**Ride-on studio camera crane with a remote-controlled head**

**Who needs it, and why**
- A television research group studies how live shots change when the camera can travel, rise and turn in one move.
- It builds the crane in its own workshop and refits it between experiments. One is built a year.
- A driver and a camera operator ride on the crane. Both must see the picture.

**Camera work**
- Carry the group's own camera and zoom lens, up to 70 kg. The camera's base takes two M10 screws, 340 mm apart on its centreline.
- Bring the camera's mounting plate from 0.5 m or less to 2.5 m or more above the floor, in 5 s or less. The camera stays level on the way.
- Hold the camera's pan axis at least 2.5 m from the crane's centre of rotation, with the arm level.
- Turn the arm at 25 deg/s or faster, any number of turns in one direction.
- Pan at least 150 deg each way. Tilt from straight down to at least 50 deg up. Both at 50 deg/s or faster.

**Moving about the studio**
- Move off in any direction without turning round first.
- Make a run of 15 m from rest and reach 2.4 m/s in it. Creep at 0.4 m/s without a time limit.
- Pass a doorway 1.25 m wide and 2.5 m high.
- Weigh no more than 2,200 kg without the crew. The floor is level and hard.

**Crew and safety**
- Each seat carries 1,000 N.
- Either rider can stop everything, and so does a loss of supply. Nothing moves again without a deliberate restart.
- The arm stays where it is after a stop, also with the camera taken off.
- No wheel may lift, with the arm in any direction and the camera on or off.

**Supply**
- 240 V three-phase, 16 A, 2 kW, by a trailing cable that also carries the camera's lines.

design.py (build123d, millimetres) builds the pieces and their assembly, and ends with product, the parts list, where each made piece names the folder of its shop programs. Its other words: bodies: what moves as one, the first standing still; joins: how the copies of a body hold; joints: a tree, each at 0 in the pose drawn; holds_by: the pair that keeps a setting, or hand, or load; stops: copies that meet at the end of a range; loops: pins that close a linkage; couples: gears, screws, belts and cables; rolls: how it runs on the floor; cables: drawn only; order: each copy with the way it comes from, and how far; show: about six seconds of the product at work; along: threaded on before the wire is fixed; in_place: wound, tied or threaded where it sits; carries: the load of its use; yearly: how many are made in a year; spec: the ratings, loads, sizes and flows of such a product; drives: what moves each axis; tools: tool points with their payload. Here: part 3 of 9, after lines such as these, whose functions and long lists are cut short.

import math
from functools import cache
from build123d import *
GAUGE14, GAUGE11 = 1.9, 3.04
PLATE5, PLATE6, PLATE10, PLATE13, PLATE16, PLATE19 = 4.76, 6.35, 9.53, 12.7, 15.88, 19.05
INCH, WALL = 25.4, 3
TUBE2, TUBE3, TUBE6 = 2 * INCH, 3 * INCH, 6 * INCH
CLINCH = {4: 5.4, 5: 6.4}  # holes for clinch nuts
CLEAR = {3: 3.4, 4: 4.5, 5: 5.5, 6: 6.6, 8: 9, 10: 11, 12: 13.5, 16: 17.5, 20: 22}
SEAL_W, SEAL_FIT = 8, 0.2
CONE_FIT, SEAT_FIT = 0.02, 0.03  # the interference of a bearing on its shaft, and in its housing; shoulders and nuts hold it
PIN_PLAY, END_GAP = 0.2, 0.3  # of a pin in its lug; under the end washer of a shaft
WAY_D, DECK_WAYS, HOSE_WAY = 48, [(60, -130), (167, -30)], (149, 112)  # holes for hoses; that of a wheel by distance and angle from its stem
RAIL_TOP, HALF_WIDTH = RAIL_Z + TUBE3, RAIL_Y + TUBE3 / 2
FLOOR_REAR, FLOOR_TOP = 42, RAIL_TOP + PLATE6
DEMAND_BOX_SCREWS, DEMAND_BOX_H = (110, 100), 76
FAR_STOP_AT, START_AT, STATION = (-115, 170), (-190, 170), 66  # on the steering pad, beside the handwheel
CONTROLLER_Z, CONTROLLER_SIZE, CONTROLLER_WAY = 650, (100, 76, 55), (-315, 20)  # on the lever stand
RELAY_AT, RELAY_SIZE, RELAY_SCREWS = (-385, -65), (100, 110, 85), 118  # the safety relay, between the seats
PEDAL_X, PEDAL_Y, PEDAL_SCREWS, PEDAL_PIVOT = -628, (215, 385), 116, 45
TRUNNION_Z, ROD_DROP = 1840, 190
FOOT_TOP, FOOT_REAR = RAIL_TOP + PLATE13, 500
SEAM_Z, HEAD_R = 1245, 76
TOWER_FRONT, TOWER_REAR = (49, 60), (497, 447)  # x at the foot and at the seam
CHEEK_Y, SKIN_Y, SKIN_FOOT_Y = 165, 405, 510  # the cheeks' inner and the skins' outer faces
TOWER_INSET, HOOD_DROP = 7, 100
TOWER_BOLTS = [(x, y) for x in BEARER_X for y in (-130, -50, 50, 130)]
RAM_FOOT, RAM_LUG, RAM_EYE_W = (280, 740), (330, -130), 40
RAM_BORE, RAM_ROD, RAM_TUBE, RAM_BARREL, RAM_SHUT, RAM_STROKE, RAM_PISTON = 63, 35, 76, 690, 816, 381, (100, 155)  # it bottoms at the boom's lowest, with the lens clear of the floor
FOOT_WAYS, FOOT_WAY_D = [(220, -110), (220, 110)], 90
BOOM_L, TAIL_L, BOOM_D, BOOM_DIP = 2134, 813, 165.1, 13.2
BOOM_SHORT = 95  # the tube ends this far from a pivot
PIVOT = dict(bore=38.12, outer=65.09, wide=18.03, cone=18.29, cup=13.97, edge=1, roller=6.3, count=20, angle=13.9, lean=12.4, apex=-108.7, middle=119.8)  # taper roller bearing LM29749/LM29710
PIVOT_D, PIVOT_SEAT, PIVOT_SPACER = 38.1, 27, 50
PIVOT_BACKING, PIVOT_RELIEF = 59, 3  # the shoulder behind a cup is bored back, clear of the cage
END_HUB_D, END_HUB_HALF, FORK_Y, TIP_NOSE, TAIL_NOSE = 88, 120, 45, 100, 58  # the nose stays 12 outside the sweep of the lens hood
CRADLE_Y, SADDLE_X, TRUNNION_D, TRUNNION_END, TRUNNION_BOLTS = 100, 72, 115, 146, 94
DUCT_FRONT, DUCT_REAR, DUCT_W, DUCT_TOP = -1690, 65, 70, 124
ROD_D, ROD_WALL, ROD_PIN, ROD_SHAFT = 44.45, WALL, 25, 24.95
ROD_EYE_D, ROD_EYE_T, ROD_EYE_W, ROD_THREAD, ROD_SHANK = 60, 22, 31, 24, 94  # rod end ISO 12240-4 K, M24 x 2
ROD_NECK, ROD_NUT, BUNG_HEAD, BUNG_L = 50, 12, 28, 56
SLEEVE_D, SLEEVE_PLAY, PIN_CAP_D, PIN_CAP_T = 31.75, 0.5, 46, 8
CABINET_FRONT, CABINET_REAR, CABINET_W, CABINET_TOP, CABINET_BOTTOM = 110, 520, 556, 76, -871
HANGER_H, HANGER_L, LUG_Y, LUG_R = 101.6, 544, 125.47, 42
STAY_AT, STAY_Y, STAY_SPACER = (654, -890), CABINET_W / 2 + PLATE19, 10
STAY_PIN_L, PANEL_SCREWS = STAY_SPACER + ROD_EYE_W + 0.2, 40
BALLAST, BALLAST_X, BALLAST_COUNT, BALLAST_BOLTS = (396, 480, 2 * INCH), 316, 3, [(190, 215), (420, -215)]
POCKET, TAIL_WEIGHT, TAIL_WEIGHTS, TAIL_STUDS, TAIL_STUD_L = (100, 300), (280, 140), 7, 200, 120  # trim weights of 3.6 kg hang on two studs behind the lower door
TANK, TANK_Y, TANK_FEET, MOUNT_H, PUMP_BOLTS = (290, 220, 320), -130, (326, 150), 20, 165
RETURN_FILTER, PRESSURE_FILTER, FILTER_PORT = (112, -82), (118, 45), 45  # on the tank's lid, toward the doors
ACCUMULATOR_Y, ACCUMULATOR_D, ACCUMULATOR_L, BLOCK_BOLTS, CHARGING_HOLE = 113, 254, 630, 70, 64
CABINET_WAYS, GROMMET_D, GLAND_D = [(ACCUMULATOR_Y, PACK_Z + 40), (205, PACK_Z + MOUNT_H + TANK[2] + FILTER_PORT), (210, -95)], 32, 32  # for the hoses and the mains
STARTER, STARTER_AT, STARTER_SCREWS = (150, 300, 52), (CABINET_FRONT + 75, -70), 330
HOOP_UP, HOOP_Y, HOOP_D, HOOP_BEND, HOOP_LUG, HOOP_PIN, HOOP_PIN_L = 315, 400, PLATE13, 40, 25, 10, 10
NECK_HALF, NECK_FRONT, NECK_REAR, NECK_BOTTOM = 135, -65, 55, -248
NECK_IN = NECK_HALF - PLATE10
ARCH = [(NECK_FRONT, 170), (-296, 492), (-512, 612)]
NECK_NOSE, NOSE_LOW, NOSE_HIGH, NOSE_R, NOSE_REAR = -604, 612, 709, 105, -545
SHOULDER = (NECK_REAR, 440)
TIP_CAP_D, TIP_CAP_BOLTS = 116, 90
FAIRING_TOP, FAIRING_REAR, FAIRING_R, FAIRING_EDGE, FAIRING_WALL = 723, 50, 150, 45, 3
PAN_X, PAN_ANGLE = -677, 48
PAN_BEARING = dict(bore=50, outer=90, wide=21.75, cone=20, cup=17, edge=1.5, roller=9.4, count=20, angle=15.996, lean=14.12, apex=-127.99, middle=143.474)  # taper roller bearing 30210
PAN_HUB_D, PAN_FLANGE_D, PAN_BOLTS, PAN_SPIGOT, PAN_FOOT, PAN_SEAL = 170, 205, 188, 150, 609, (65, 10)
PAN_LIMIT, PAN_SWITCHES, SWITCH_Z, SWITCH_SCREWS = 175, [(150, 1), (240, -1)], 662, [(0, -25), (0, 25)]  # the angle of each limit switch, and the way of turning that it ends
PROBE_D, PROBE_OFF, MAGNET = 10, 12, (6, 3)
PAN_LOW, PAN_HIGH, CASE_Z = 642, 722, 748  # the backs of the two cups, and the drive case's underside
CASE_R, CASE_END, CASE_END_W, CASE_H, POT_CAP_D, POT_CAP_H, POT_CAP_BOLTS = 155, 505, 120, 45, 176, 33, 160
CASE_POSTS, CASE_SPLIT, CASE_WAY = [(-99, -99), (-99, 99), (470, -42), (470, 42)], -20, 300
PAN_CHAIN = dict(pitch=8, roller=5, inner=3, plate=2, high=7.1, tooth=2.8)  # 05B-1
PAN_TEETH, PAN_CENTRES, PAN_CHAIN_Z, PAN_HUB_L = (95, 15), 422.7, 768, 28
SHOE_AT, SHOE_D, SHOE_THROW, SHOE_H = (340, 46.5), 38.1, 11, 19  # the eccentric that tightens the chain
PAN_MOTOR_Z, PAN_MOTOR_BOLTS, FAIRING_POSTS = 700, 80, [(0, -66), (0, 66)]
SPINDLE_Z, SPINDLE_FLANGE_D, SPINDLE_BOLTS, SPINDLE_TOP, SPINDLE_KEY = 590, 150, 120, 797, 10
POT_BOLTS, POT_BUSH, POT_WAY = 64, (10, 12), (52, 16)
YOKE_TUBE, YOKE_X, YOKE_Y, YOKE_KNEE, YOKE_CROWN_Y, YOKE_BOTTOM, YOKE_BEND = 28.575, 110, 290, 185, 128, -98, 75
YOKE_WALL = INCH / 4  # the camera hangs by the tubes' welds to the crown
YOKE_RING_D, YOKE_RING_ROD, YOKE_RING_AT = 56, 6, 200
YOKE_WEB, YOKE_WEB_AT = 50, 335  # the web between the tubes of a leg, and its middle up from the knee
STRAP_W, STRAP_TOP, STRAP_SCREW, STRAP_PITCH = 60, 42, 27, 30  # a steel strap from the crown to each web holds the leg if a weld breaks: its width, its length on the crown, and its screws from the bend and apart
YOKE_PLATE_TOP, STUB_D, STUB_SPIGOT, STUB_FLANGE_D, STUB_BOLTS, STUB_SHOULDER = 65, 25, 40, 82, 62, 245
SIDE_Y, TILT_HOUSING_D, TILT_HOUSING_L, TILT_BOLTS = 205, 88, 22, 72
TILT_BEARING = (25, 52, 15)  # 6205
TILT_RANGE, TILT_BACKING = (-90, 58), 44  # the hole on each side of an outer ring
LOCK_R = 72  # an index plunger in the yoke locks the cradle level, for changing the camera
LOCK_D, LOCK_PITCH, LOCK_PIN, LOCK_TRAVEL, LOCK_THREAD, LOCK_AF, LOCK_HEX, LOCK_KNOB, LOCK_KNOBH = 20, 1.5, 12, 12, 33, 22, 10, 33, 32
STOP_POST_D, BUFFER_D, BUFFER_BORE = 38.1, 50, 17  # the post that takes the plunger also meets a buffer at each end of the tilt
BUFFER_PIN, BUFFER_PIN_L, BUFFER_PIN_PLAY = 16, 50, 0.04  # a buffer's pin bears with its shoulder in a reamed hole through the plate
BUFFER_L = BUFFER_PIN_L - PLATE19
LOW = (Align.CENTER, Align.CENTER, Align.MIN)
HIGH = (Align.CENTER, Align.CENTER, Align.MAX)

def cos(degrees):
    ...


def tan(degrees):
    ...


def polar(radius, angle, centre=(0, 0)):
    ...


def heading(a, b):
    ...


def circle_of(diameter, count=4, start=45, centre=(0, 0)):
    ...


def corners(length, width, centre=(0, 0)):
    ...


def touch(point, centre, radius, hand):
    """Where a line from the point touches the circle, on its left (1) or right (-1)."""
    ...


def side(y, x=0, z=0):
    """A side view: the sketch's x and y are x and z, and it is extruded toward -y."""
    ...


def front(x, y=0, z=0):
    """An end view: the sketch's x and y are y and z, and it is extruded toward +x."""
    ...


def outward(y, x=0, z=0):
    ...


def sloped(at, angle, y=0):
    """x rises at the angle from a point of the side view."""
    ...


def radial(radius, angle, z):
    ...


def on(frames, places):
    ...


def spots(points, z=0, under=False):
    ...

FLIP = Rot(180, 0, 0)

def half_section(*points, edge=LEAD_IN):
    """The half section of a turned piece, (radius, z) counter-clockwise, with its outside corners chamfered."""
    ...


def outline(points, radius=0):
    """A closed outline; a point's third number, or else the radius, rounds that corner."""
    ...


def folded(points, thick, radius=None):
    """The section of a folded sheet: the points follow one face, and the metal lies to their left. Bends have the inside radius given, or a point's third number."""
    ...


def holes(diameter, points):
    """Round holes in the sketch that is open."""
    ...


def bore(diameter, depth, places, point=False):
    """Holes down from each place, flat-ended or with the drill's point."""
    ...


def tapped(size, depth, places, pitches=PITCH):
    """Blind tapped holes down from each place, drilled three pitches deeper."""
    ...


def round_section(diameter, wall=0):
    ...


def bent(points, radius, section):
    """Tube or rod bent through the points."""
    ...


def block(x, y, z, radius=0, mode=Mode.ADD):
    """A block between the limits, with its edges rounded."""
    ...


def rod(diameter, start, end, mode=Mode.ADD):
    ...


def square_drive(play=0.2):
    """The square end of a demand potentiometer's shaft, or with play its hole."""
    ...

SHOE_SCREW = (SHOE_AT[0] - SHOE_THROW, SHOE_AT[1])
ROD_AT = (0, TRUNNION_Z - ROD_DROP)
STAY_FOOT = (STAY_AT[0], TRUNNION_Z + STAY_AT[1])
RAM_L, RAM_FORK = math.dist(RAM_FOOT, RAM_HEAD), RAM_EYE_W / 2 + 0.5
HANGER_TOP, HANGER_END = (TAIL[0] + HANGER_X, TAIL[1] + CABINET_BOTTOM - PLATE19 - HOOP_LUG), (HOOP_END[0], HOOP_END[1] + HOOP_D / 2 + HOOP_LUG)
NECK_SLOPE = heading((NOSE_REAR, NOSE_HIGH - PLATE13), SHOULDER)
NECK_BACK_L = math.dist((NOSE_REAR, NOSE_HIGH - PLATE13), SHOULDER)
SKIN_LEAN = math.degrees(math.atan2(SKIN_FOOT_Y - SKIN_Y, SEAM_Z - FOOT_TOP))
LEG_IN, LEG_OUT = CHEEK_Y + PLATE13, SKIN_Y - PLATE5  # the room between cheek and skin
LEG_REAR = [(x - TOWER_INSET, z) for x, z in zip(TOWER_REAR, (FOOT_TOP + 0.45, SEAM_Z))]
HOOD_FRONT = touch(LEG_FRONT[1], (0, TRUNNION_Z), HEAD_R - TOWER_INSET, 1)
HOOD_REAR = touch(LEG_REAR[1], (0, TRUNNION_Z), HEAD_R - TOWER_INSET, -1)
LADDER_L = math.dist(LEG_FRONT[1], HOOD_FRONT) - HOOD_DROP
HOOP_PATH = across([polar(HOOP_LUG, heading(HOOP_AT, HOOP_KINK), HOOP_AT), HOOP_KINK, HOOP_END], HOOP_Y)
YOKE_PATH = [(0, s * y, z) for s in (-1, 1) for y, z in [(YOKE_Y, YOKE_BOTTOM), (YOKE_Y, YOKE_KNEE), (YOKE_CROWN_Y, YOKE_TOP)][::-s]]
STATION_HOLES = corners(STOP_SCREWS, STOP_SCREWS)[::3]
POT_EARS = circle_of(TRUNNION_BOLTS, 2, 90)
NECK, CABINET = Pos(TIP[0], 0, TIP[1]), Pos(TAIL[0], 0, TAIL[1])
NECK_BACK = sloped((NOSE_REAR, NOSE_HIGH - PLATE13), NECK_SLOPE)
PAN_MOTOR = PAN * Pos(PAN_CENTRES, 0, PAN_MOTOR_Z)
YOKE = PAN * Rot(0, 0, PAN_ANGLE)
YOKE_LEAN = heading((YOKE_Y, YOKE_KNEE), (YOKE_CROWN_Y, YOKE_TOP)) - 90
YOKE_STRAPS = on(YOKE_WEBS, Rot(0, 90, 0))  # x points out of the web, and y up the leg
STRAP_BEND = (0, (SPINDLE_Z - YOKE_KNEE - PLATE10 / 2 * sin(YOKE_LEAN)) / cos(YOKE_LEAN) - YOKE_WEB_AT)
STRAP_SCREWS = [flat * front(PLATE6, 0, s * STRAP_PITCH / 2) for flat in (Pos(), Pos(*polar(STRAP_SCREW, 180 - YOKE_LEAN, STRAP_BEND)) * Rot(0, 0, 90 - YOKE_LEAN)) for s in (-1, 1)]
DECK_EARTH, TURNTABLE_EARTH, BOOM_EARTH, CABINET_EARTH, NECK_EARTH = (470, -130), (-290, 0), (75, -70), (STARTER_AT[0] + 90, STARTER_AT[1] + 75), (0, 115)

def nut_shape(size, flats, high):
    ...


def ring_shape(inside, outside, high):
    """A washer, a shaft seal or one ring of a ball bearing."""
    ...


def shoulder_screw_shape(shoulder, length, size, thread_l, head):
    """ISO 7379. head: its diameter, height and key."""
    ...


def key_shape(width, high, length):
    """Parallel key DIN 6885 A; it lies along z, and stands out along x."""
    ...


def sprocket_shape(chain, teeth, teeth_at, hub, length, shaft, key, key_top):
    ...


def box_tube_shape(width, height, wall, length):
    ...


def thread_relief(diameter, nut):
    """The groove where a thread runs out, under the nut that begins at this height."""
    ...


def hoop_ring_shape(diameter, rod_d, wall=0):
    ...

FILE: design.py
def spider_shape(reach, width, thick, count=3, hub=32):
    """Spokes round a square hole: the handwheel's centre, its pointer, and the focus capstan."""
    with BuildPart() as spider:
        with BuildSketch():
            Circle(hub)
            with PolarLocations(0, count, 180):
                add(outline([(0, -width), (reach, -width / 3), (reach, width / 3), (0, width)]))
            add(square_drive(), mode=Mode.SUBTRACT)
        extrude(amount=thick)
    return spider.part


def make_pan_bar_grip():
    with BuildPart() as grip:
        revolve(half_section((0, -15), (4, -15), (4, 0), (16, 0), (16, 315), (12, 322), (0, 322)), axis=Axis.Z)
    return grip.part


def make_slew_knob_body():
    with BuildPart() as body:
        revolve(half_section((0, -15), (4, -15), (4, 0), (17, 0), (17, 30), (6, 30), (6, 55), (0, 55)), axis=Axis.Z)
    return body.part


def make_slew_knob():
    with BuildPart() as knob:
        revolve(half_section((6.03, 30.05), (18, 30.05), (27, 45), (27, 62), (18, 72), (0, 72), (0, 55.05), (6.03, 55.05)), axis=Axis.Z)
    return knob.part


def make_zoom_box():
    with BuildPart() as box:
        block((-80, 80), (-75, 75), (0, DEMAND_BOX_H), 8)
        rod(26, (70, -45, 30), (205, -45, 30))  # hand rest
        for x, z, d in ((-50, 38, 34), (-5, 24, 22), (35, 24, 22), (15, 54, 18), (55, 54, 18)):  # zoom presets
            rod(d, (x, -70, z), (x, -93, z))
        bore(6, 14, spots(corners(*DEMAND_BOX_SCREWS), 0, True))
    return box.part


def station_shape(*button):
    """A push button in its own case; the half section of the button stands on the lid."""
    with BuildPart() as station:
        block((-STATION / 2, STATION / 2), (-STATION / 2, STATION / 2), (0, 48), 5)
        revolve(half_section((0, 47), *button, edge=0), axis=Axis.Z)
        bore(5, 14, spots(STATION_HOLES, 0, True))
    return station.part


def make_stop_button():
    return station_shape((14, 47), (14, 62), (20, 62), (20, 70), (12, 76), (0, 77))


def make_start_button():  # flush in its collar
    return station_shape((15, 47), (15, 60), (12, 60), (12, 58), (0, 58))


def make_safety_relay():
    length, wide, high = RELAY_SIZE
    with BuildPart() as relay:
        block((-length / 2, length / 2), (-wide / 2, wide / 2), (0, high), 4)
        block((-RELAY_SCREWS / 2 - 9, RELAY_SCREWS / 2 + 9), (-20, 20), (0, 3))
        bore(CLEAR[6], 4, spots(circle_of(RELAY_SCREWS, 2, 0), 3))
    return relay.part


def make_drive_controller():
    wide, high, deep = CONTROLLER_SIZE
    with BuildPart() as controller:
        block((-wide / 2, wide / 2), (-high / 2, high / 2), (0, deep), 4)
        bore(5, 14, spots(STATION_HOLES, 0, True))
    return controller.part


def make_pedal_base():
    with BuildPart() as base:
        block((-90, 90), (-68, 68), (0, 6))
        block((-30, 30), (-28, 28), (5, PEDAL_PIVOT - 14))
        rod(30, (0, -28, PEDAL_PIVOT), (0, 28, PEDAL_PIVOT))
        block((-12, 12), (-28, 28), (20, PEDAL_PIVOT))
        rod(12, (0, -42, PEDAL_PIVOT), (0, 42, PEDAL_PIVOT))
        bore(CLEAR[6], 7, spots([(0, -PEDAL_SCREWS / 2), (0, PEDAL_SCREWS / 2)], 6))
    return base.part


def make_pedal_treadle():
    with BuildPart() as treadle:
        block((-95, 95), (-42, 42), (18, 26), 2)
        for s in (-1, 1):
            block((-14, 14), (s * 34 - 5.9, s * 34 + 5.9), (-12, 20))
        for x in range(-80, 81, 20):
            block((x - 3, x + 3), (-36, 36), (25, 28))
        rod(12.06, (0, -45, 0), (0, 45, 0), Mode.SUBTRACT)
    return treadle.part


# Tower
def make_tower_foot():
    with BuildPart() as foot:
        with BuildSketch():
            with Locations(((FLOOR_REAR + 1 + FOOT_REAR) / 2, 0)):
                RectangleRounded(FOOT_REAR - FLOOR_REAR - 1, 2 * HALF_WIDTH, 4)
            holes(CLEAR[16], TOWER_BOLTS)
            holes(FOOT_WAY_D, FOOT_WAYS)
        extrude(amount=PLATE13)
    return foot.part


def tower_head():
    """The tower's outline above the seam, with the holes for both shafts."""
    centre, ends = (0, TRUNNION_Z), [(TOWER_FRONT[1], SEAM_Z), (TOWER_REAR[1], SEAM_Z)]
    with BuildSketch(mode=Mode.PRIVATE) as sketch:
        add(outline([*ends, touch(ends[1], centre, HEAD_R, -1), touch(ends[0], centre, HEAD_R, 1)]))
        with Locations(centre):
            Circle(HEAD_R)
        holes(PIVOT_D + PIN_PLAY, [centre])  # the tower is welded with a mandrel in these holes
        holes(ROD_PIN, [ROD_AT])
    return sketch.sketch


def make_tower_cheek():
    with BuildPart() as cheek:
        with BuildSketch():
            add(tower_head())
            add(outline([(TOWER_FRONT[0], FOOT_TOP), (TOWER_REAR[0], FOOT_TOP), (TOWER_REAR[1], SEAM_Z), (TOWER_FRONT[1], SEAM_Z)]))
            for window in ([(125, 570), (415, 570), (400, 840), (125, 840)], [(125, 920), (395, 920), (378, 1190), (128, 1190)], [(118, 1275), (350, 1275), (125, 1560), (55, 1560)]):
                add(outline(window, 25), mode=Mode.SUBTRACT)
        extrude(amount=PLATE13)
    return cheek.part


def make_upper_skin():
    with BuildPart() as skin:
        extrude(tower_head(), PLATE5)
    return skin.part


def make_lower_skin():
    high = (SEAM_Z - FOOT_TOP) / cos(SKIN_LEAN)
    with BuildPart() as skin:
        extrude(outline([(TOWER_FRONT[0], 0.7), (TOWER_REAR[0], 0.7), (TOWER_REAR[1], high), (TOWER_FRONT[1], high)]), PLATE5)
    return skin.part


def leg_plate_shape(ends, windows=False):
    """The front or back of a leg below the seam; x runs up it."""
    length, foot = math.dist(*ends) - 4, SKIN_FOOT_Y - PLATE5 / cos(SKIN_LEAN) - 0.1
    with BuildPart() as plate:
        with BuildSketch():
            add(outline([(0, LEG_IN), (length, LEG_IN), (length, foot - length * tan(SKIN_LEAN)), (0, foot)]))
            for low, high in ((45, 330), (380, 700)) * windows:
                add(outline([(low, LEG_IN + 35), (high, LEG_IN + 35), (high, foot - 35 - high * tan(SKIN_LEAN)), (low, foot - 35 - low * tan(SKIN_LEAN))], 20), mode=Mode.SUBTRACT)
        extrude(amount=PLATE6)
    return plate.part


def make_tower_ladder():
    near, far = LEG_IN + 14, LEG_OUT - 14
    with BuildPart() as ladder:
        with BuildSketch():
            add(outline([(0, LEG_IN), (LADDER_L, LEG_IN), (LADDER_L, LEG_OUT), (0, LEG_OUT)]))
            for low, high in ((20, 150), (176, 306)):
                add(outline([(low, near), (high, near), (high, far), (low, far)], 6), mode=Mode.SUBTRACT)
            add(outline([(332, near), (LADDER_L - 12, near), (LADDER_L - 12, near + 55), (332, far - 20)], 6), mode=Mode.SUBTRACT)
            add(outline([(360, far), (LADDER_L - 12, near + 95), (LADDER_L - 12, far)], 6), mode=Mode.SUBTRACT)
        extrude(amount=PLATE5)
    return ladder.part


def make_tower_hood():
    centre, radius = (0, TRUNNION_Z), HEAD_R - TOWER_INSET
    rear, nose = heading(centre, HOOD_REAR), heading(centre, HOOD_FRONT) % 360
    apex = polar(radius / cos((nose - rear) / 2), (nose + rear) / 2, centre)
    half = (LEG_OUT - LEG_IN) / 2
    with BuildPart() as hood:
        extrude(Plane.XZ * folded([LEG_REAR[1], (*apex, radius - PLATE5), polar(HOOD_DROP - 1, nose + 90, HOOD_FRONT)], PLATE5), half, both=True)
        for low, high in ((150, 290), (330, 540)):
            extrude(sloped(LEG_REAR[1], rear + 90) * outline([(low, 22 - half), (high, 0), (low, half - 22)], 8), 10, both=True, mode=Mode.SUBTRACT)
    return hood.part


def lug_shape(base, centre, radius, hole, thick):
    """A plate that runs from two base points, counter-clockwise, to a round nose about a hole."""
    with BuildPart() as lug:
        with BuildSketch():
            add(outline([*base, touch(base[1], centre, radius, -1), centre, touch(base[0], centre, radius, 1)]))
            with Locations(centre):
                Circle(radius)
            holes(hole, [centre])
        extrude(amount=thick)
    return lug.part


def make_ram_foot():
    return lug_shape([(-110, FOOT_TOP - RAM_FOOT[1]), (110, FOOT_TOP - RAM_FOOT[1])], (0, 0), 36, ROD_PIN, PLATE13)


def make_stay_bracket():
    base = [polar(u, heading(*LEG_REAR), (LEG_REAR[0][0] - STAY_FOOT[0], LEG_REAR[0][1] - STAY_FOOT[1])) for u in (500, 360)]
    return lug_shape(base, (0, 0), 30, 12, PLATE19)


def make_stay_pin():
    r = ROD_SHAFT / 2
    with BuildPart() as bush:
        revolve(half_section((6.5, 0), (16, 0), (16, STAY_SPACER), (r, STAY_SPACER), (r, STAY_PIN_L), (6.5, STAY_PIN_L)), axis=Axis.Z)
    return bush.part


def hoop_lug_shape(hole, thick):
    return lug_shape([(-18, -HOOP_LUG), (18, -HOOP_LUG)], (0, 0), 14, hole, thick)


def make_pin_cap():
    with BuildPart() as cap:
        revolve(half_section((CLEAR[10] / 2, 0), (PIN_CAP_D / 2, 0), (PIN_CAP_D / 2, 3), (PIN_CAP_D / 2 - 9, PIN_CAP_T), (CLEAR[10] / 2, PIN_CAP_T)), axis=Axis.Z)
    return cap.part


def ram_eye(x):
    rod(56, (x, -RAM_EYE_W / 2, 0), (x, RAM_EYE_W / 2, 0))
    rod(ROD_PIN, (x, -RAM_EYE_W, 0), (x, RAM_EYE_W, 0), Mode.SUBTRACT)


def make_ram_barrel():
    with BuildPart() as barrel:
        rod(RAM_TUBE, (48, 0, 0), (48 + RAM_BARREL, 0, 0))
        block((15, 50), (-18, 18), (-18, 18))
        block((120, 230), (-32, 32), (25, 105), 3)  # servo valve and load-holding valve
        rod(RAM_BORE, (RAM_PISTON[0], 0, 0), (RAM_PISTON[1] + RAM_STROKE, 0, 0), Mode.SUBTRACT)
        rod(RAM_ROD + 0.06, (RAM_PISTON[1], 0, 0), (RAM_BARREL + 50, 0, 0), Mode.SUBTRACT)
        ram_eye(0)
    return barrel.part


def make_ram_rod():
    back, face = [(x + RAM_L - RAM_SHUT, 0, 0) for x in RAM_PISTON]
    with BuildPart() as piston:
        rod(RAM_BORE - 0.06, back, face)
        rod(RAM_ROD, back, (RAM_L - 18, 0, 0))
        ram_eye(RAM_L)
    return piston.part


# Boom
def make_boom_tube():
    with BuildPart() as tube:
        extrude(Pos(0, 0, BOOM_SHORT - BOOM_L) * round_section(BOOM_D, PLATE5), BOOM_L + TAIL_L - 2 * BOOM_SHORT)
        rod(40, (-BOOM_D, 0, 0), (BOOM_D, 0, 0), Mode.SUBTRACT)
    return tube.part


def make_boom_end():
    with BuildPart() as disc:
        Cylinder(BOOM_D / 2, PLATE10, align=LOW)
    return disc.part


def boom_fork_shape(nose):
    root = PLATE10 - BOOM_SHORT
    with BuildPart() as fork:
        with BuildSketch():
            add(outline([(root, -TAIL_NOSE), (nose - TAIL_NOSE, -TAIL_NOSE), (nose - TAIL_NOSE, TAIL_NOSE), (root, TAIL_NOSE)]))
            with Locations((nose - TAIL_NOSE, 0)):
                Circle(TAIL_NOSE)
            holes(END_HUB_D + 0.4, [(0, 0)])
        extrude(amount=PLATE13)
    return fork.part


def make_boom_nose():
    with BuildPart() as nose:
        with BuildSketch():
            with Locations((TIP_NOSE - TAIL_NOSE - 100, 0)):
                SlotCenterToCenter(200, 2 * TAIL_NOSE - 8)
                SlotCenterToCenter(200, 2 * (TAIL_NOSE - GAUGE11) - 8, mode=Mode.SUBTRACT)
            with Locations((PLATE10 - BOOM_SHORT + 1, 0)):
                Rectangle(300, 200, align=(Align.MAX, Align.CENTER), mode=Mode.SUBTRACT)
        extrude(amount=2 * FORK_Y)
    return nose.part


def make_boom_hub():
    seat, half, shoulder, backing = (PIVOT["outer"] - SEAT_FIT) / 2, END_HUB_HALF, END_HUB_HALF - PIVOT_SEAT, PIVOT_BACKING / 2
    inside = [(seat, half), (seat, shoulder), (backing, shoulder), (backing, shoulder - PIVOT_RELIEF), (TUBE2 / 2, shoulder - PIVOT_RELIEF)]
    with BuildPart() as hub:
        revolve(half_section((END_HUB_D / 2, -half), (END_HUB_D / 2, half), *inside, *[(r, -z) for r, z in inside[::-1]]), axis=Axis.Z)
    return hub.part


def make_boom_saddle():
    with BuildPart() as saddle:
        with BuildSketch():
            add(outline([(-CRADLE_Y, -104), (CRADLE_Y, -104), (CRADLE_Y, -5), (-CRADLE_Y, -5)]))
            holes(BOOM_D + 0.06, [(0, 0)])
        extrude(amount=PLATE13)
    return saddle.part


def make_trunnion_plate():
    with BuildPart() as plate:
        with BuildSketch():
            add(outline([(-95, -110), (95, -110), (95, 10), (45, 64), (-45, 64), (-95, 10)], 10))
            holes(60.2, [(0, 0)])
            holes(8, circle_of(TRUNNION_BOLTS))
            holes(5, [BOOM_EARTH])
        extrude(amount=PLATE13)
    return plate.part


def make_trunnion_housing():
    length, seat = TRUNNION_END - CRADLE_Y - PLATE13, (PIVOT["outer"] - SEAT_FIT) / 2
    shoulder = length - PIVOT_SEAT
    with BuildPart() as housing:
        revolve(half_section((25, -5), (30, -5), (30, 0), (TRUNNION_D / 2, 0), (TRUNNION_D / 2, length), (seat, length), (seat, shoulder),
                             (PIVOT_BACKING / 2, shoulder), (PIVOT_BACKING / 2, shoulder - PIVOT_RELIEF), (25, shoulder - PIVOT_RELIEF)), axis=Axis.Z)
        bore(CLEAR[8], length + 1, spots(circle_of(TRUNNION_BOLTS), length))
        tapped(4, 9, spots(POT_EARS, length))
    return housing.part


def pivot_spacer_shape(length):
    with BuildPart() as spacer:
        revolve(half_section((PIVOT_D / 2 + 0.1, 0), (PIVOT_SPACER / 2, 0), (PIVOT_SPACER / 2, length), (PIVOT_D / 2 + 0.1, length)), axis=Axis.Z)
    return spacer.part


def make_elevation_pot():
    r, spigot = PIVOT_SPACER / 2 + 0.04, PIVOT["outer"] / 2 - 0.05
    with BuildPart() as case:
        with BuildSketch():
            SlotCenterToCenter(TRUNNION_BOLTS, 14, rotation=90)
            holes(2 * r, [(0, 0)])
            holes(CLEAR[4], POT_EARS)
        extrude(amount=3)
        revolve(half_section((r, -SEAL_W), (spigot, -SEAL_W), (spigot, 0), (38, 0), (38, 16), (r, 16), edge=0), axis=Axis.Z)
    return case.part


def make_ram_lug():
    top = -math.sqrt((BOOM_D / 2) ** 2 - RAM_FORK ** 2) - RAM_LUG[1]
    return lug_shape([(90, top), (-90, top)], (0, 0), 32, ROD_PIN, PLATE13)


def make_cable_duct():
    low = math.sqrt((BOOM_D / 2) ** 2 - (DUCT_W / 2 - GAUGE14) ** 2)
    with BuildPart() as duct:
        extrude(folded([(DUCT_W / 2, low), (DUCT_W / 2, DUCT_TOP), (-DUCT_W / 2, DUCT_TOP), (-DUCT_W / 2, low)], GAUGE14), DUCT_REAR - DUCT_FRONT)
    return duct.part


def make_bung():
    inside = ROD_D / 2 - ROD_WALL - 0.1
    with BuildPart() as bung:
        revolve(half_section((ROD_THREAD / 2, 0), (17, 0), (ROD_D / 2 - 1, BUNG_HEAD - 6), (ROD_D / 2 - 1, BUNG_HEAD), (inside, BUNG_HEAD), (inside, BUNG_L), (ROD_THREAD / 2, BUNG_L)), axis=Axis.Z)
    return bung.part


# Tail cabinet
def make_cabinet_shell():
    half = CABINET_W / 2
    with BuildPart() as shell:
        extrude(folded([(CABINET_REAR, half), (CABINET_FRONT, half), (CABINET_FRONT, -half), (CABINET_REAR, -half)], GAUGE11), CABINET_TOP - CABINET_BOTTOM)
        for hole, (y, z) in zip((GROMMET_D, GROMMET_D, GLAND_D + 0.5), CABINET_WAYS):
            bore(hole, 5, [front(CABINET_FRONT + GAUGE11, y, z - CABINET_BOTTOM)])
    return shell.part


def make_cabinet_base():
    with BuildPart() as base:
        with BuildSketch():
            with Locations(((CABINET_FRONT + CABINET_REAR) / 2, 0)):
                RectangleRounded(CABINET_REAR - CABINET_FRONT + 8, CABINET_W, 3)
            holes(CLEAR[16], BALLAST_BOLTS)
        extrude(amount=PLATE19)
    return base.part


def make_cabinet_lid():
    with BuildPart() as lid:
        with BuildSketch():
            with Locations(((CABINET_FRONT + CABINET_REAR) / 2, 0)):
                RectangleRounded(CABINET_REAR - CABINET_FRONT, CABINET_W, 5)
            holes(6, [(STARTER_AT[0], STARTER_AT[1] + s * STARTER_SCREWS / 2) for s in (-1, 1)])
            holes(WAY_D + 16, [STARTER_AT])  # under the starter's glands
            holes(CHARGING_HOLE, [(BALLAST_X, ACCUMULATOR_Y)])  # over the accumulator's gas valve
            holes(5, [CABINET_EARTH])
            holes(CLEAR[12], CABINET_POSTS)
        extrude(amount=PLATE6)
    return lid.part


def make_lid_plug():
    r = CHARGING_HOLE / 2
    with BuildPart() as plug:
        revolve(half_section((r - 3, -2), (r + 1, -2), (r + 1, 0), (r, 0), (r, PLATE6), (r + 4, PLATE6), (r + 4, PLATE6 + 2), (0, PLATE6 + 2), (0, PLATE6), (r - 3, PLATE6), edge=0.4), axis=Axis.Z)
    return plug.part


PANEL_H = (CABINET_TOP - CABINET_BOTTOM) / 2
PANEL_Y = CABINET_W / 2 - GAUGE11 - INCH / 2
PANEL_HOLES = corners(2 * PANEL_Y, PANEL_H - 2 * PANEL_SCREWS)
CABINET_POSTS = [(CABINET_REAR - INCH / 2, s * PANEL_Y) for s in (-1, 1)]


def make_cabinet_post():
    with BuildPart() as post:
        Box(INCH, INCH, 2 * PANEL_H, align=LOW)
        bore(6, INCH + 1, [front(INCH / 2, 0, (k + 0.5) * PANEL_H + z) for k in range(2) for _, z in PANEL_HOLES[:2]])
        tapped(12, 22, [Pos(0, 0, 2 * PANEL_H)])
    return post.part


def make_hanger_post():  # it stands behind the ends of both hangers, and takes their twist and their load down to the base
    return box_tube_shape(TUBE2, INCH, WALL, 2 * PANEL_H)


def make_cabinet_door():
    with BuildPart() as door:
        with BuildSketch():
            RectangleRounded(CABINET_W - 4, PANEL_H - 2, 4)
            holes(CLEAR[6], PANEL_HOLES)
            with GridLocations(190, 22, 2, 7):
                SlotOverall(150, 7, mode=Mode.SUBTRACT)  # vents
        extrude(amount=GAUGE14)
    return door.part


def cabinet_lug_shape(hole):
    x = CABINET_FRONT - INCH
    return lug_shape([(x, -LUG_R - 1), (x, LUG_R + 1)], (0, 0), LUG_R, hole, PLATE19)


def make_stay_arm():
    start = CABINET_FRONT - STAY_AT[0]
    with BuildPart() as arm:
        with BuildSketch():
            add(outline([(start, -17), (0, -17), (0, 17), (start, 17)]))
            Circle(28)
            holes(12, [(0, 0)])
        extrude(amount=PLATE19)
    return arm.part


POCKET_X = BALLAST[0] / 2 - POCKET[0]
TAIL_STUD_Z = BALLAST_COUNT * BALLAST[2] / 2
TAIL_STUD_HOLES = on(front(POCKET_X, 0, BALLAST[2] / 2), spots(circle_of(TAIL_STUDS, 2, 0)))
TAIL_STACK = CABINET * front(BALLAST_X + POCKET_X, 0, CABINET_BOTTOM + TAIL_STUD_Z)


def make_ballast_plate():
    with BuildPart() as weight:
        with BuildSketch():
            RectangleRounded(*BALLAST[:2], 20)
            with Locations((BALLAST[0] / 2, 0)):
                RectangleRounded(2 * POCKET[0], POCKET[1], 8, mode=Mode.SUBTRACT)
            holes(CLEAR[20], [(x - BALLAST_X, y) for x, y in BALLAST_BOLTS])
        extrude(amount=BALLAST[2])
        tapped(12, 20, TAIL_STUD_HOLES)
    return weight.part


def make_tail_weight():
    with BuildPart() as weight:
        with BuildSketch():
            with Locations((0, TAIL_WEIGHT[1] / 2 - TAIL_STUD_Z)):
                RectangleRounded(*TAIL_WEIGHT, 8)
            holes(CLEAR[12], circle_of(TAIL_STUDS, 2, 0))
            with Locations((0, 25)):
                SlotOverall(100, 30, mode=Mode.SUBTRACT)  # to lift it by
        extrude(amount=PLATE13)
    return weight.part


def make_tail_stud():
    with BuildPart() as stud:
        Cylinder(6, TAIL_STUD_L, align=HIGH)
    return stud.part


def make_nut_m12():
    return nut_shape(12, 18, 10.8)


def make_pack_plate():
    with BuildPart() as plate:
        with BuildSketch():
            RectangleRounded(*BALLAST[:2], 10)
            holes(16, [(x - BALLAST_X, y) for x, y in BALLAST_BOLTS])
            holes(8, corners(*TANK_FEET, (0, TANK_Y)) + corners(BLOCK_BOLTS, BLOCK_BOLTS, (0, ACCUMULATOR_Y)))
        extrude(amount=PLATE19)
    return plate.part


def make_rubber_mount():
    with BuildPart() as mount:
        Cylinder(15, MOUNT_H, align=LOW)
        Cylinder(4, 11, align=HIGH)
        bore(8, 10, [Pos(0, 0, MOUNT_H)])
    return mount.part


COLLAR_SCREWS = [(-115, 88), (115, 88)]

def make_oil_tank():
    length, wide, high = TANK
    with BuildPart() as tank:
        block((-length / 2, length / 2), (-wide / 2, wide / 2), (-high, 0), 6)
        block((4 - length / 2, length / 2 - 4), (4 - wide / 2, wide / 2 - 4), (4 - high, -18), mode=Mode.SUBTRACT)
        block((-TANK_FEET[0] / 2 - 15, TANK_FEET[0] / 2 + 15), (-TANK_FEET[1] / 2 - 15, TANK_FEET[1] / 2 + 15), (-high, 4 - high))
        rod(150, (0, 0, -17), (0, 0, -95))  # bell housing
        block((-45, 45), (-42, 42), (-195, -94))  # gear pump
        rod(50, (*RETURN_FILTER, -1), (*RETURN_FILTER, 75))
        rod(44, (*PRESSURE_FILTER, -1), (*PRESSURE_FILTER, 85))
        bore(60, 60, [Pos()])
        bore(130.1, 4, [Pos()])
        bore(10, 16, spots(circle_of(PUMP_BOLTS, start=0)))
        bore(8, 14, spots(COLLAR_SCREWS))
        bore(CLEAR[8], 5, spots(corners(*TANK_FEET), 4 - high))
    return tank.part


def make_pump_motor():  # IEC 90 B5
    with BuildPart() as motor:
        revolve(half_section((0, -50), (12, -50), (12, -3.5), (65, -3.5), (65, 0), (100, 0), (100, 10), (68, 10), (68, 70), (80, 80), (80, 235), (86, 235), (86, 295), (70, 310), (0, 310)), axis=Axis.Z)
        with Locations((0, 0, 90)), PolarLocations(82, 20, 9):
            Box(10, 3, 135, align=LOW)  # fins
        add(Rot(0, 0, 45) * Solid.make_box(55, 80, 85, Plane((70, -40, 110))))  # terminal box
        bore(12, 11, spots(circle_of(PUMP_BOLTS, start=0), 10))
    return motor.part


def make_safety_block():
    with BuildPart() as valves:
        block((-45, 45), (-45, 45), (0, 12))
        block((-26, 26), (-45, 45), (10, 70))
        rod(36, (0, 40, 42), (0, 100, 42))  # isolating solenoid
        bore(CLEAR[8], 13, spots(corners(BLOCK_BOLTS, BLOCK_BOLTS), 12))
        bore(36, 26, [Pos(0, 0, 70)])
    return valves.part


def make_accumulator():
    r, neck = ACCUMULATOR_D / 2, 30
    with BuildPart() as bottle:
        with Locations((0, 0, neck)):
            Cylinder(r, ACCUMULATOR_L, align=LOW)
        fillet(bottle.edges().filter_by(GeomType.CIRCLE), r - 25)
        revolve(half_section((0, -22), (18, -22), (18, 0), (26, 0), (26, neck + 5), (0, neck + 5)), axis=Axis.Z)
        rod(30, (0, 0, neck + ACCUMULATOR_L - 5), (0, 0, neck + ACCUMULATOR_L + 40))  # gas valve
    return bottle.part


def make_accumulator_collar():
    y, half = ACCUMULATOR_Y - TANK_Y, ACCUMULATOR_D / 2 + 9
    with BuildPart() as collar:
        with BuildSketch():
            add(outline([(-half, 75, 8), (half, 75, 8), (half, y + half - 0.5, 110), (-half, y + half - 0.5, 110)]))
            holes(ACCUMULATOR_D + 2, [(0, y)])
            holes(2 * 102, [(0, 0)])
            holes(CLEAR[8], COLLAR_SCREWS)
        extrude(amount=PLATE6)
    return collar.part


def make_pump_starter():
    length, wide, high = STARTER
    with BuildPart() as box:
        block((-length / 2, length / 2), (-wide / 2, wide / 2), (0, high), 4)
        block((-40, 40), (-STARTER_SCREWS / 2 - 10, STARTER_SCREWS / 2 + 10), (0, 3))
        block((-length / 2 - 6, length / 2 + 6), (-wide / 2 - 6, 0), (high - 22, high + 6), 3)
        bore(CLEAR[6], 4, spots([(0, -STARTER_SCREWS / 2), (0, STARTER_SCREWS / 2)], 3))
    return box.part


def make_guard_hoop():
    with BuildPart() as hoop:
        add(bent(HOOP_PATH, HOOP_BEND, round_section(HOOP_D)))
    return hoop.part


def make_hoop_hanger():
    length = math.dist(HANGER_TOP, HANGER_END)
    with BuildPart() as hanger:
        with BuildSketch():
            SlotCenterPoint((length / 2, 0), (length, 0), 15)
            with Locations((0, 0), (length, 0)):
                Circle(14)
            holes(HOOP_PIN + PIN_PLAY, [(0, 0), (length, 0)])
        extrude(amount=PLATE10)
    return hanger.part


# Gooseneck and pan drive
TIP_CAP_SCREWS = circle_of(TIP_CAP_BOLTS, 3, 90)
TIP_CAPS = [NECK * place * Rot(0, 0, 180 * k) for k, place in enumerate(outward(NECK_HALF))]
NECK_WAYS, SIGNAL_WAY = [(-430, 612), (-375, 582)], (-322, 558)
SOCKET_THREAD, SOCKET_L = 8, 45


def neck_cheek_shape(ways=False):
    top = NOSE_HIGH - PLATE13
    with BuildPart() as cheek:
        with BuildSketch():
            with BuildLine():
                Polyline(ARCH[0], (NECK_FRONT, NECK_BOTTOM), (NECK_REAR, NECK_BOTTOM), SHOULDER, (NOSE_REAR, top), (NECK_NOSE, top), (NECK_NOSE, NOSE_LOW), ARCH[2])
                ThreePointArc(*ARCH)
            make_face()
            holes(PIVOT_D + 0.4, [(0, 0)])
            holes(ROD_PIN, [(0, -ROD_DROP)])
            holes(8, TIP_CAP_SCREWS)
            if ways:
                holes(25, NECK_WAYS)  # for the sockets of the head's two cables
                holes(POT_WAY[1], [SIGNAL_WAY])
                holes(5, [NECK_EARTH])
        extrude(amount=PLATE10, dir=(0, 0, 1))
    return cheek.part


def make_neck_arch():
    arc = Edge.make_three_point_arc(*ARCH)
    centre = tuple(arc.arc_center)[:2]
    first, last = heading(centre, ARCH[0]), heading(centre, ARCH[2])
    with BuildPart() as arch:
        extrude(Face.revolve(Edge.make_line(*[polar(arc.radius + 5 + t, first, centre) for t in (0, PLATE5)]), last - first, Axis((*centre, 0), (0, 0, 1))), 2 * NECK_IN, dir=(0, 0, 1))
    return arch.part


def make_neck_back():
    with BuildPart() as back:
        with BuildSketch():
            Rectangle(NECK_BACK_L, 2 * NECK_HALF, align=(Align.MIN, Align.CENTER))
            with Locations(((PAN_X + PAN_CENTRES - NOSE_REAR) / cos(NECK_SLOPE), 0)):
                RectangleRounded(130, 120, 30, mode=Mode.SUBTRACT)  # for the pan motor
        extrude(amount=PLATE6)
    return back.part


def nose_plate_shape(half, hole, screws=False):
    rear, cheek = NOSE_REAR - PAN_X, NECK_NOSE - PAN_X
    with BuildPart() as plate:
        with BuildSketch():
            edge = [(rear, half), (cheek, half), touch((cheek, half), (0, 0), NOSE_R, -1)]
            add(outline(edge + [(x, -y) for x, y in edge[::-1]]))
            Circle(NOSE_R)
            holes(hole + 0.3, [(0, 0)])
            if screws:
                holes(6, circle_of(PAN_BOLTS, 6, 30))
        extrude(amount=PLATE13)
    return plate.part


def make_rod_pad():
    with BuildPart() as pad:
        with BuildSketch():
            RectangleRounded(84, 96, 6)
            holes(ROD_PIN, [(0, 0)])
        extrude(amount=PLATE19)
        rod(8, (-43, 0, PLATE19 / 2), (0, 0, PLATE19 / 2), Mode.SUBTRACT)
    return pad.part


def make_tip_cap():
    r, deep = PIVOT_D / 2 + 0.05, LUG_Y + PLATE19 - NECK_HALF
    with BuildPart() as cap:
        revolve(half_section((r, 0), (TIP_CAP_D / 2, 0), (TIP_CAP_D / 2, 8), (30, 8), (26, 18), (CLEAR[10] / 2, 18), (CLEAR[10] / 2, deep), (r, deep)), axis=Axis.Z)
        bore(CLEAR[8], 9, spots(TIP_CAP_SCREWS, 8))
    return cap.part


def make_pan_motor_bracket():
    half, length = 92, 110
    with BuildPart() as bracket:
        extrude(Plane.YZ * folded([(half, -200), (half, 0), (-half, 0), (-half, -200)], PLATE6, PLATE10), length / 2, both=True)
        add((PAN_MOTOR * Pos(0, 0, -10)).inverse() * NECK * NECK_BACK * Solid.make_box(900, 400, 300, Plane((0, -200, PLATE6 - 300))), mode=Mode.SUBTRACT)
        bore(82, 7, [Pos()])
        bore(6, 7, spots(corners(PAN_MOTOR_BOLTS, PAN_MOTOR_BOLTS)))
        bore(5, 7, spots(FAIRING_POSTS))
    return bracket.part


def fairing_body(wall=0.0):
    """The fairing's outside, or with a wall its inside, in the frame of its rim."""
    top, rear, low = FAIRING_TOP - wall, FAIRING_REAR - wall, 200
    with BuildPart(mode=Mode.PRIVATE) as body:
        extrude(Plane.XZ * outline([(rear, low), (rear, top, FAIRING_R - wall), (-380, top, 700 - wall), (-700, top - 44), (-700, low)]), 200, both=True)
        extrude(Plane.YZ * outline([(s * (NECK_HALF - 2 - wall - (z - SHOULDER[1]) * tan(3.1)), z) for s, z in ((-1, 0), (1, 0), (1, 800), (-1, 800))]), 800, both=True, mode=Mode.INTERSECT)
        fillet([e for e in body.edges() if abs(e.center().Y) > 50 and e.center().Z > low + 1 and e.center().X > -699], FAIRING_EDGE - wall)
    return (NECK_BACK * Pos(0, 0, PLATE6)).inverse() * body.part


def make_fairing():
    top = (NECK * NECK_BACK * Pos(0, 0, PLATE6)).inverse() * PAN_MOTOR * Pos(0, 0, FAIRING_TOP - PAN_MOTOR_Z)
    with BuildPart() as fairing:
        add(fairing_body())
        add(fairing_body(FAIRING_WALL), mode=Mode.SUBTRACT)
        split(bisect_by=Plane.XY.offset(0.5))
        bore(24, 6, [top])
        bore(CLEAR[5], 6, on(top, spots(FAIRING_POSTS)))
    return fairing.part


def make_pan_hub():
    seat, step = (PAN_BEARING["outer"] - SEAT_FIT) / 2, NOSE_LOW + 2 + PLATE13 + 0.5
    with BuildPart() as hub:
        revolve(half_section((seat, PAN_FOOT), (PAN_SPIGOT / 2, PAN_FOOT), (PAN_SPIGOT / 2, step), (PAN_HUB_D / 2, step), (PAN_HUB_D / 2, NOSE_HIGH), (PAN_FLANGE_D / 2, NOSE_HIGH), (PAN_FLANGE_D / 2, CASE_Z),
                             (seat, CASE_Z), (seat, PAN_HIGH), (seat - 5, PAN_HIGH), (seat - 5, PAN_LOW), (seat, PAN_LOW)), Axis.Z)
        bore(CLEAR[6], CASE_Z - NOSE_HIGH + 1, spots(circle_of(PAN_BOLTS, 6, 30), CASE_Z))
        tapped(6, 14, on(HUB_FITTINGS, spots(SWITCH_SCREWS)))
        bore(PROBE_D + 0.5, PAN_HUB_D / 2 - 30, on(HUB_FITTINGS, [Pos(0, PROBE_OFF)]))
    return hub.part


HUB_FITTINGS = [radial(PAN_HUB_D / 2, a, SWITCH_Z) * Rot(0, 0, 90 - 90 * s) for a, s in PAN_SWITCHES]
MAGNETS = [radial(PAN_BEARING["bore"] / 2, a - s * PAN_LIMIT, SWITCH_Z + s * PROBE_OFF) for a, s in PAN_SWITCHES]
SPROCKET_SEAT = PAN_HIGH + PAN_BEARING["wide"]
SPINDLE_KEY_Z, SPINDLE_KEY_L = CASE_Z + 10, 18


def make_limit_switch():
    with BuildPart() as switch:
        block((-16, 16), (-32, 32), (0, 8))
        block((-16, 16), (-17, 17), (7, 26), 2)
        rod(14, (10, 0, 16), (42, 0, 16))
        rod(PROBE_D, (0, PROBE_OFF, 1), (0, PROBE_OFF, 2 + (PAN_BEARING["bore"] - PAN_HUB_D) / 2))  # its probe
        bore(CLEAR[6], 9, spots(SWITCH_SCREWS, 8))
    return switch.part


def make_pan_spindle():  # the cones go on warm
    r, flange, shoulder, nut = PAN_BEARING["bore"] / 2, SPINDLE_Z + 14, PAN_LOW - PAN_BEARING["wide"], SPROCKET_SEAT + PAN_HUB_L
    with BuildPart() as spindle:
        revolve(half_section((0, SPINDLE_Z), (SPINDLE_FLANGE_D / 2, SPINDLE_Z), (SPINDLE_FLANGE_D / 2, flange), (PAN_SEAL[0] / 2, flange), (PAN_SEAL[0] / 2, shoulder),
                             (r + CONE_FIT / 2, shoulder), (r + CONE_FIT / 2, nut - 3), (r, nut - 2), (r, SPINDLE_TOP), (0, SPINDLE_TOP)), axis=Axis.Z)
        thread_relief(PAN_BEARING["bore"], nut)
        add(Pos(r - 5, 0, SPINDLE_KEY_Z) * key_shape(SPINDLE_KEY, 8, SPINDLE_KEY_L), mode=Mode.SUBTRACT)
        bore(10, 15, spots(circle_of(SPINDLE_BOLTS), flange))
        bore(MAGNET[0] + 0.1, MAGNET[1] + 0.3, MAGNETS, point=True)
        bore(POT_BUSH[0] - 0.2, 14.8, [Pos(0, 0, SPINDLE_TOP)], point=True)
        bore(POT_BUSH[0], 14, [Pos(0, 0, SPINDLE_TOP)])
    return spindle.part


def make_pan_sprocket():
    with BuildPart() as sprocket:
        add(sprocket_shape(PAN_CHAIN, PAN_TEETH[0], PAN_CHAIN_Z - SPROCKET_SEAT, 68, PAN_HUB_L, PAN_BEARING["bore"], SPINDLE_KEY, 28.3))
        bore(44, 40, spots(circle_of(170, 6), PAN_HUB_L))  # to reach the hub's screws
    return sprocket.part


def case_edge(inset=0.0):
    """One side of the pan case: its corner, and where it meets the round end."""
    corner = (CASE_END, CASE_END_W / 2)
    meet = touch(corner, (0, 0), CASE_R, -1)
    return [polar(-inset, heading((0, 0), meet), p) for p in (corner, meet)]


def case_outline():
    edge = case_edge()
    with BuildSketch(mode=Mode.PRIVATE) as sketch:
        add(outline(edge + [(x, -y) for x, y in edge[::-1]]))
        Circle(CASE_R)
    return sketch.sketch


def case_plate_shape(nose=False):
    """In two parts, so that the long one comes away from under the sprocket and frees the fairing and the motor."""
    with BuildPart() as plate:
        with BuildSketch():
            add(case_outline())
            holes(100, [(0, 0)])
            holes(30, [(PAN_CENTRES, 0)])
            holes(CLEAR[6], circle_of(PAN_BOLTS, 6, 30))
            holes(5, CASE_POSTS)
            holes(6, [SHOE_SCREW])
            holes(POT_WAY[1], [(CASE_WAY, 0)])
            with Locations((CASE_SPLIT - 0.5 * nose, 0)):
                Rectangle(2 * CASE_END, 2 * CASE_END, align=(Align.MIN if nose else Align.MAX, Align.CENTER), mode=Mode.SUBTRACT)
        extrude(amount=PLATE6)
    return plate.part


def make_chain_shoe():
    with BuildPart() as shoe:
        Cylinder(SHOE_D / 2, SHOE_H, align=LOW)
        bore(CLEAR[6], SHOE_H + 1, [Pos(-SHOE_THROW, 0, SHOE_H)])
    return shoe.part


def make_pan_case_wall():
    with BuildPart() as wall:
        with BuildSketch():
            for inset, mode in ((0, Mode.ADD), (GAUGE14, Mode.SUBTRACT)):
                edge = case_edge(inset)
                ends = case_edge(GAUGE14)[:1] if mode == Mode.ADD else []
                add(outline(ends + edge + [(x, -y) for x, y in (ends + edge)[::-1]]) + Circle(CASE_R - inset, mode=Mode.PRIVATE), mode=mode)
        extrude(amount=CASE_H)
    return wall.part


def make_pan_case_lid():
    with BuildPart() as lid:
        with BuildSketch():
            add(case_outline())
            holes(CLEAR[5], CASE_POSTS)
            holes(CLINCH[5], circle_of(POT_CAP_BOLTS, 3, 0))
            holes(CLINCH[4], circle_of(POT_BOLTS, 2, 90))
            holes(12, [(0, 0)])
            holes(POT_WAY[1], [(POT_WAY[0], 0)])
        extrude(amount=GAUGE11)
    return lid.part


def make_pot_cap():
    r = POT_CAP_D / 2
    with BuildPart() as cap:
        revolve(half_section((r - 15, 0), (r, 0), (r, POT_CAP_H - 4), (r - 3, POT_CAP_H), (0, POT_CAP_H), (0, POT_CAP_H - 4), (r - 15, POT_CAP_H - 4)), axis=Axis.Z)
        bore(CLEAR[5], POT_CAP_H + 1, spots(circle_of(POT_CAP_BOLTS, 3, 0), POT_CAP_H))
    return cap.part


def make_pan_pot():
    with BuildPart() as case:
        revolve(half_section((3.03, 0), (37, 0), (37, 3), (20, 3), (20, 25), (0, 25), (0, 20), (3.03, 20)), axis=Axis.Z)
        bore(CLEAR[4], 4, spots(circle_of(POT_BOLTS, 2, 90), 3))
    return case.part


def make_pan_motor():
    with BuildPart() as motor:
        with BuildSketch():
            RectangleRounded(98, 98, 8)
            holes(CLEAR[6], corners(PAN_MOTOR_BOLTS, PAN_MOTOR_BOLTS))
        extrude(amount=-10)
        revolve(half_section((0, -170), (28, -170), (28, -150), (38, -150), (38, -62), (40, -62), (40, -5), (0, -5)), axis=Axis.Z)
        bore(20.06, 45, [Pos()])
    return motor.part


# Yoke and cradle
def make_yoke_tube():
    with BuildPart() as tube:
        add(bent(YOKE_PATH, YOKE_BEND, round_section(YOKE_TUBE, YOKE_WALL)))
    return tube.part


def make_yoke_web():
    with BuildPart() as web:
        with BuildSketch():
            RectangleRounded(2 * YOKE_X - YOKE_TUBE, YOKE_WEB, 3)
            holes(8, circle_of(STRAP_PITCH, 2, 0))
        extrude(amount=PLATE10)
    return web.part


def make_yoke_strap():
    with BuildPart() as strap:
        extrude(folded([polar(STRAP_TOP, 180 - YOKE_LEAN, STRAP_BEND), STRAP_BEND, (0, -YOKE_WEB / 2)], PLATE6), STRAP_W / 2, both=True)
        bore(CLEAR[8], PLATE6 + 1, STRAP_SCREWS)
    return strap.part


def make_yoke_ring():
    reach = (YOKE_TUBE + YOKE_RING_D + YOKE_RING_ROD) / 2
    with BuildPart() as ring:
        add(hoop_ring_shape(YOKE_RING_D, YOKE_RING_ROD))
        block((-6, 6), (YOKE_TUBE / 2 - 2 - reach, -YOKE_RING_D / 2), (-8, 8))  # its foot
        rod(YOKE_TUBE + 0.1, (0, -reach, -10), (0, -reach, 10), Mode.SUBTRACT)
    return ring.part


def make_yoke_crown():
    with BuildPart() as crown:
        with BuildSketch():
            RectangleRounded(2 * YOKE_X + 26, 2 * YOKE_CROWN_Y - 30, 15)
            holes(CLEAR[10], circle_of(SPINDLE_BOLTS))
            holes(8, [tuple((YOKE.inverse() * place).position)[:2] for place in on(YOKE_STRAPS, STRAP_SCREWS[2:])])
        extrude(amount=PLATE13)
    return crown.part


STUB_Y = YOKE_Y + PLATE19 / 2
BUFFER_MEETS = 2 * math.degrees(math.asin((STOP_POST_D + BUFFER_D) / 4 / LOCK_R))
BUFFERS_AT = [polar(LOCK_R, -90 - limit - s * BUFFER_MEETS) for limit, s in zip(TILT_RANGE, (-1, 1))]
BUFFERS = [YOKE * side(STUB_Y - PLATE19, *at) for at in BUFFERS_AT]
BUFFER_WASHERS = on(BUFFERS, [Pos(0, 0, -PLATE19) * FLIP])
LOCK = YOKE * outward(STUB_Y, 0, -LOCK_R)[1]


def yoke_plate_shape(lock=False):
    half = YOKE_X - YOKE_TUBE / 2
    with BuildPart() as plate:
        with BuildSketch():
            add(outline([(-half, YOKE_BOTTOM), (half, YOKE_BOTTOM), (half, YOKE_PLATE_TOP), (-half, YOKE_PLATE_TOP)], 3))
            holes(STUB_SPIGOT + PIN_PLAY, [(0, 0)])
            holes(6, circle_of(STUB_BOLTS))
            if lock:
                holes(LOCK_D, [(0, -LOCK_R)])
                holes(BUFFER_PIN, BUFFERS_AT)
        extrude(amount=PLATE19)
    return plate.part


def make_yoke_plate():
    return yoke_plate_shape()


def make_lock_plate():
    return yoke_plate_shape(lock=True)


def make_stop_post():
    length = STUB_Y - LOCK_THREAD - 0.5 - SIDE_Y - PLATE10
    with BuildPart() as post:
        Cylinder(STOP_POST_D / 2, length, align=LOW)
        bore(LOCK_PIN + 0.1, LOCK_TRAVEL + 2, [Pos(0, 0, length)], point=True)
    return post.part


def make_lock_body():
    with BuildPart() as body:
        Cylinder(LOCK_D / 2, LOCK_THREAD, align=(Align.CENTER, Align.CENTER, Align.MAX))
        chamfer(body.edges().group_by(Axis.Z)[0], 0.6 * LOCK_PITCH)
        with BuildSketch():
            RegularPolygon(LOCK_AF / 2, 6, major_radius=False)
        extrude(amount=LOCK_HEX)
        Cylinder(LOCK_PIN / 2 + 0.03, 4 * LOCK_THREAD, mode=Mode.SUBTRACT)
    return body.part


def make_lock_plunger():
    low, r = LOCK_HEX + 0.3, LOCK_KNOB / 2  # the knob's underside
    with BuildPart() as plunger:
        with Locations((0, 0, -LOCK_THREAD - LOCK_TRAVEL)):
            Cylinder(LOCK_PIN / 2, LOCK_THREAD + LOCK_TRAVEL + low + 1, align=(Align.CENTER, Align.CENTER, Align.MIN))
        chamfer(plunger.edges().group_by(Axis.Z)[0], 0.08 * LOCK_PIN)
        with BuildSketch(Plane.XZ):
            with BuildLine():
                neck = Spline((0.62 * r, low), (0.94 * r, low + 0.55 * LOCK_KNOBH), tangents=((-0.1, 1), (1, 0.9)))
                rim = ThreePointArc(neck @ 1, (r, low + 0.65 * LOCK_KNOBH), (0.93 * r, low + 0.76 * LOCK_KNOBH))
                crown = Spline(rim @ 1, (0, low + LOCK_KNOBH), tangents=((-0.6, 0.5), (-1, 0)))
                Polyline(crown @ 1, (0, low), neck @ 0)
            make_face()
        revolve(axis=Axis.Z)
    return plunger.part


def make_tilt_buffer():
    return ring_shape(BUFFER_BORE, BUFFER_D, BUFFER_L)


def make_buffer_pin():
    return shoulder_screw_shape(BUFFER_PIN - BUFFER_PIN_PLAY, BUFFER_PIN_L, 12, 18, (24, 11, 8))


def make_buffer_nut():
    return nut_shape(12, 19, 12)


TILT_BEARING_Y = SIDE_Y - 0.1 - TILT_BEARING[2]  # the outer ring lies between its housing's lip and the cradle's side
STUB_KEY_AT, STUB_KEY_L = STUB_Y - STUB_SHOULDER + 15, 22
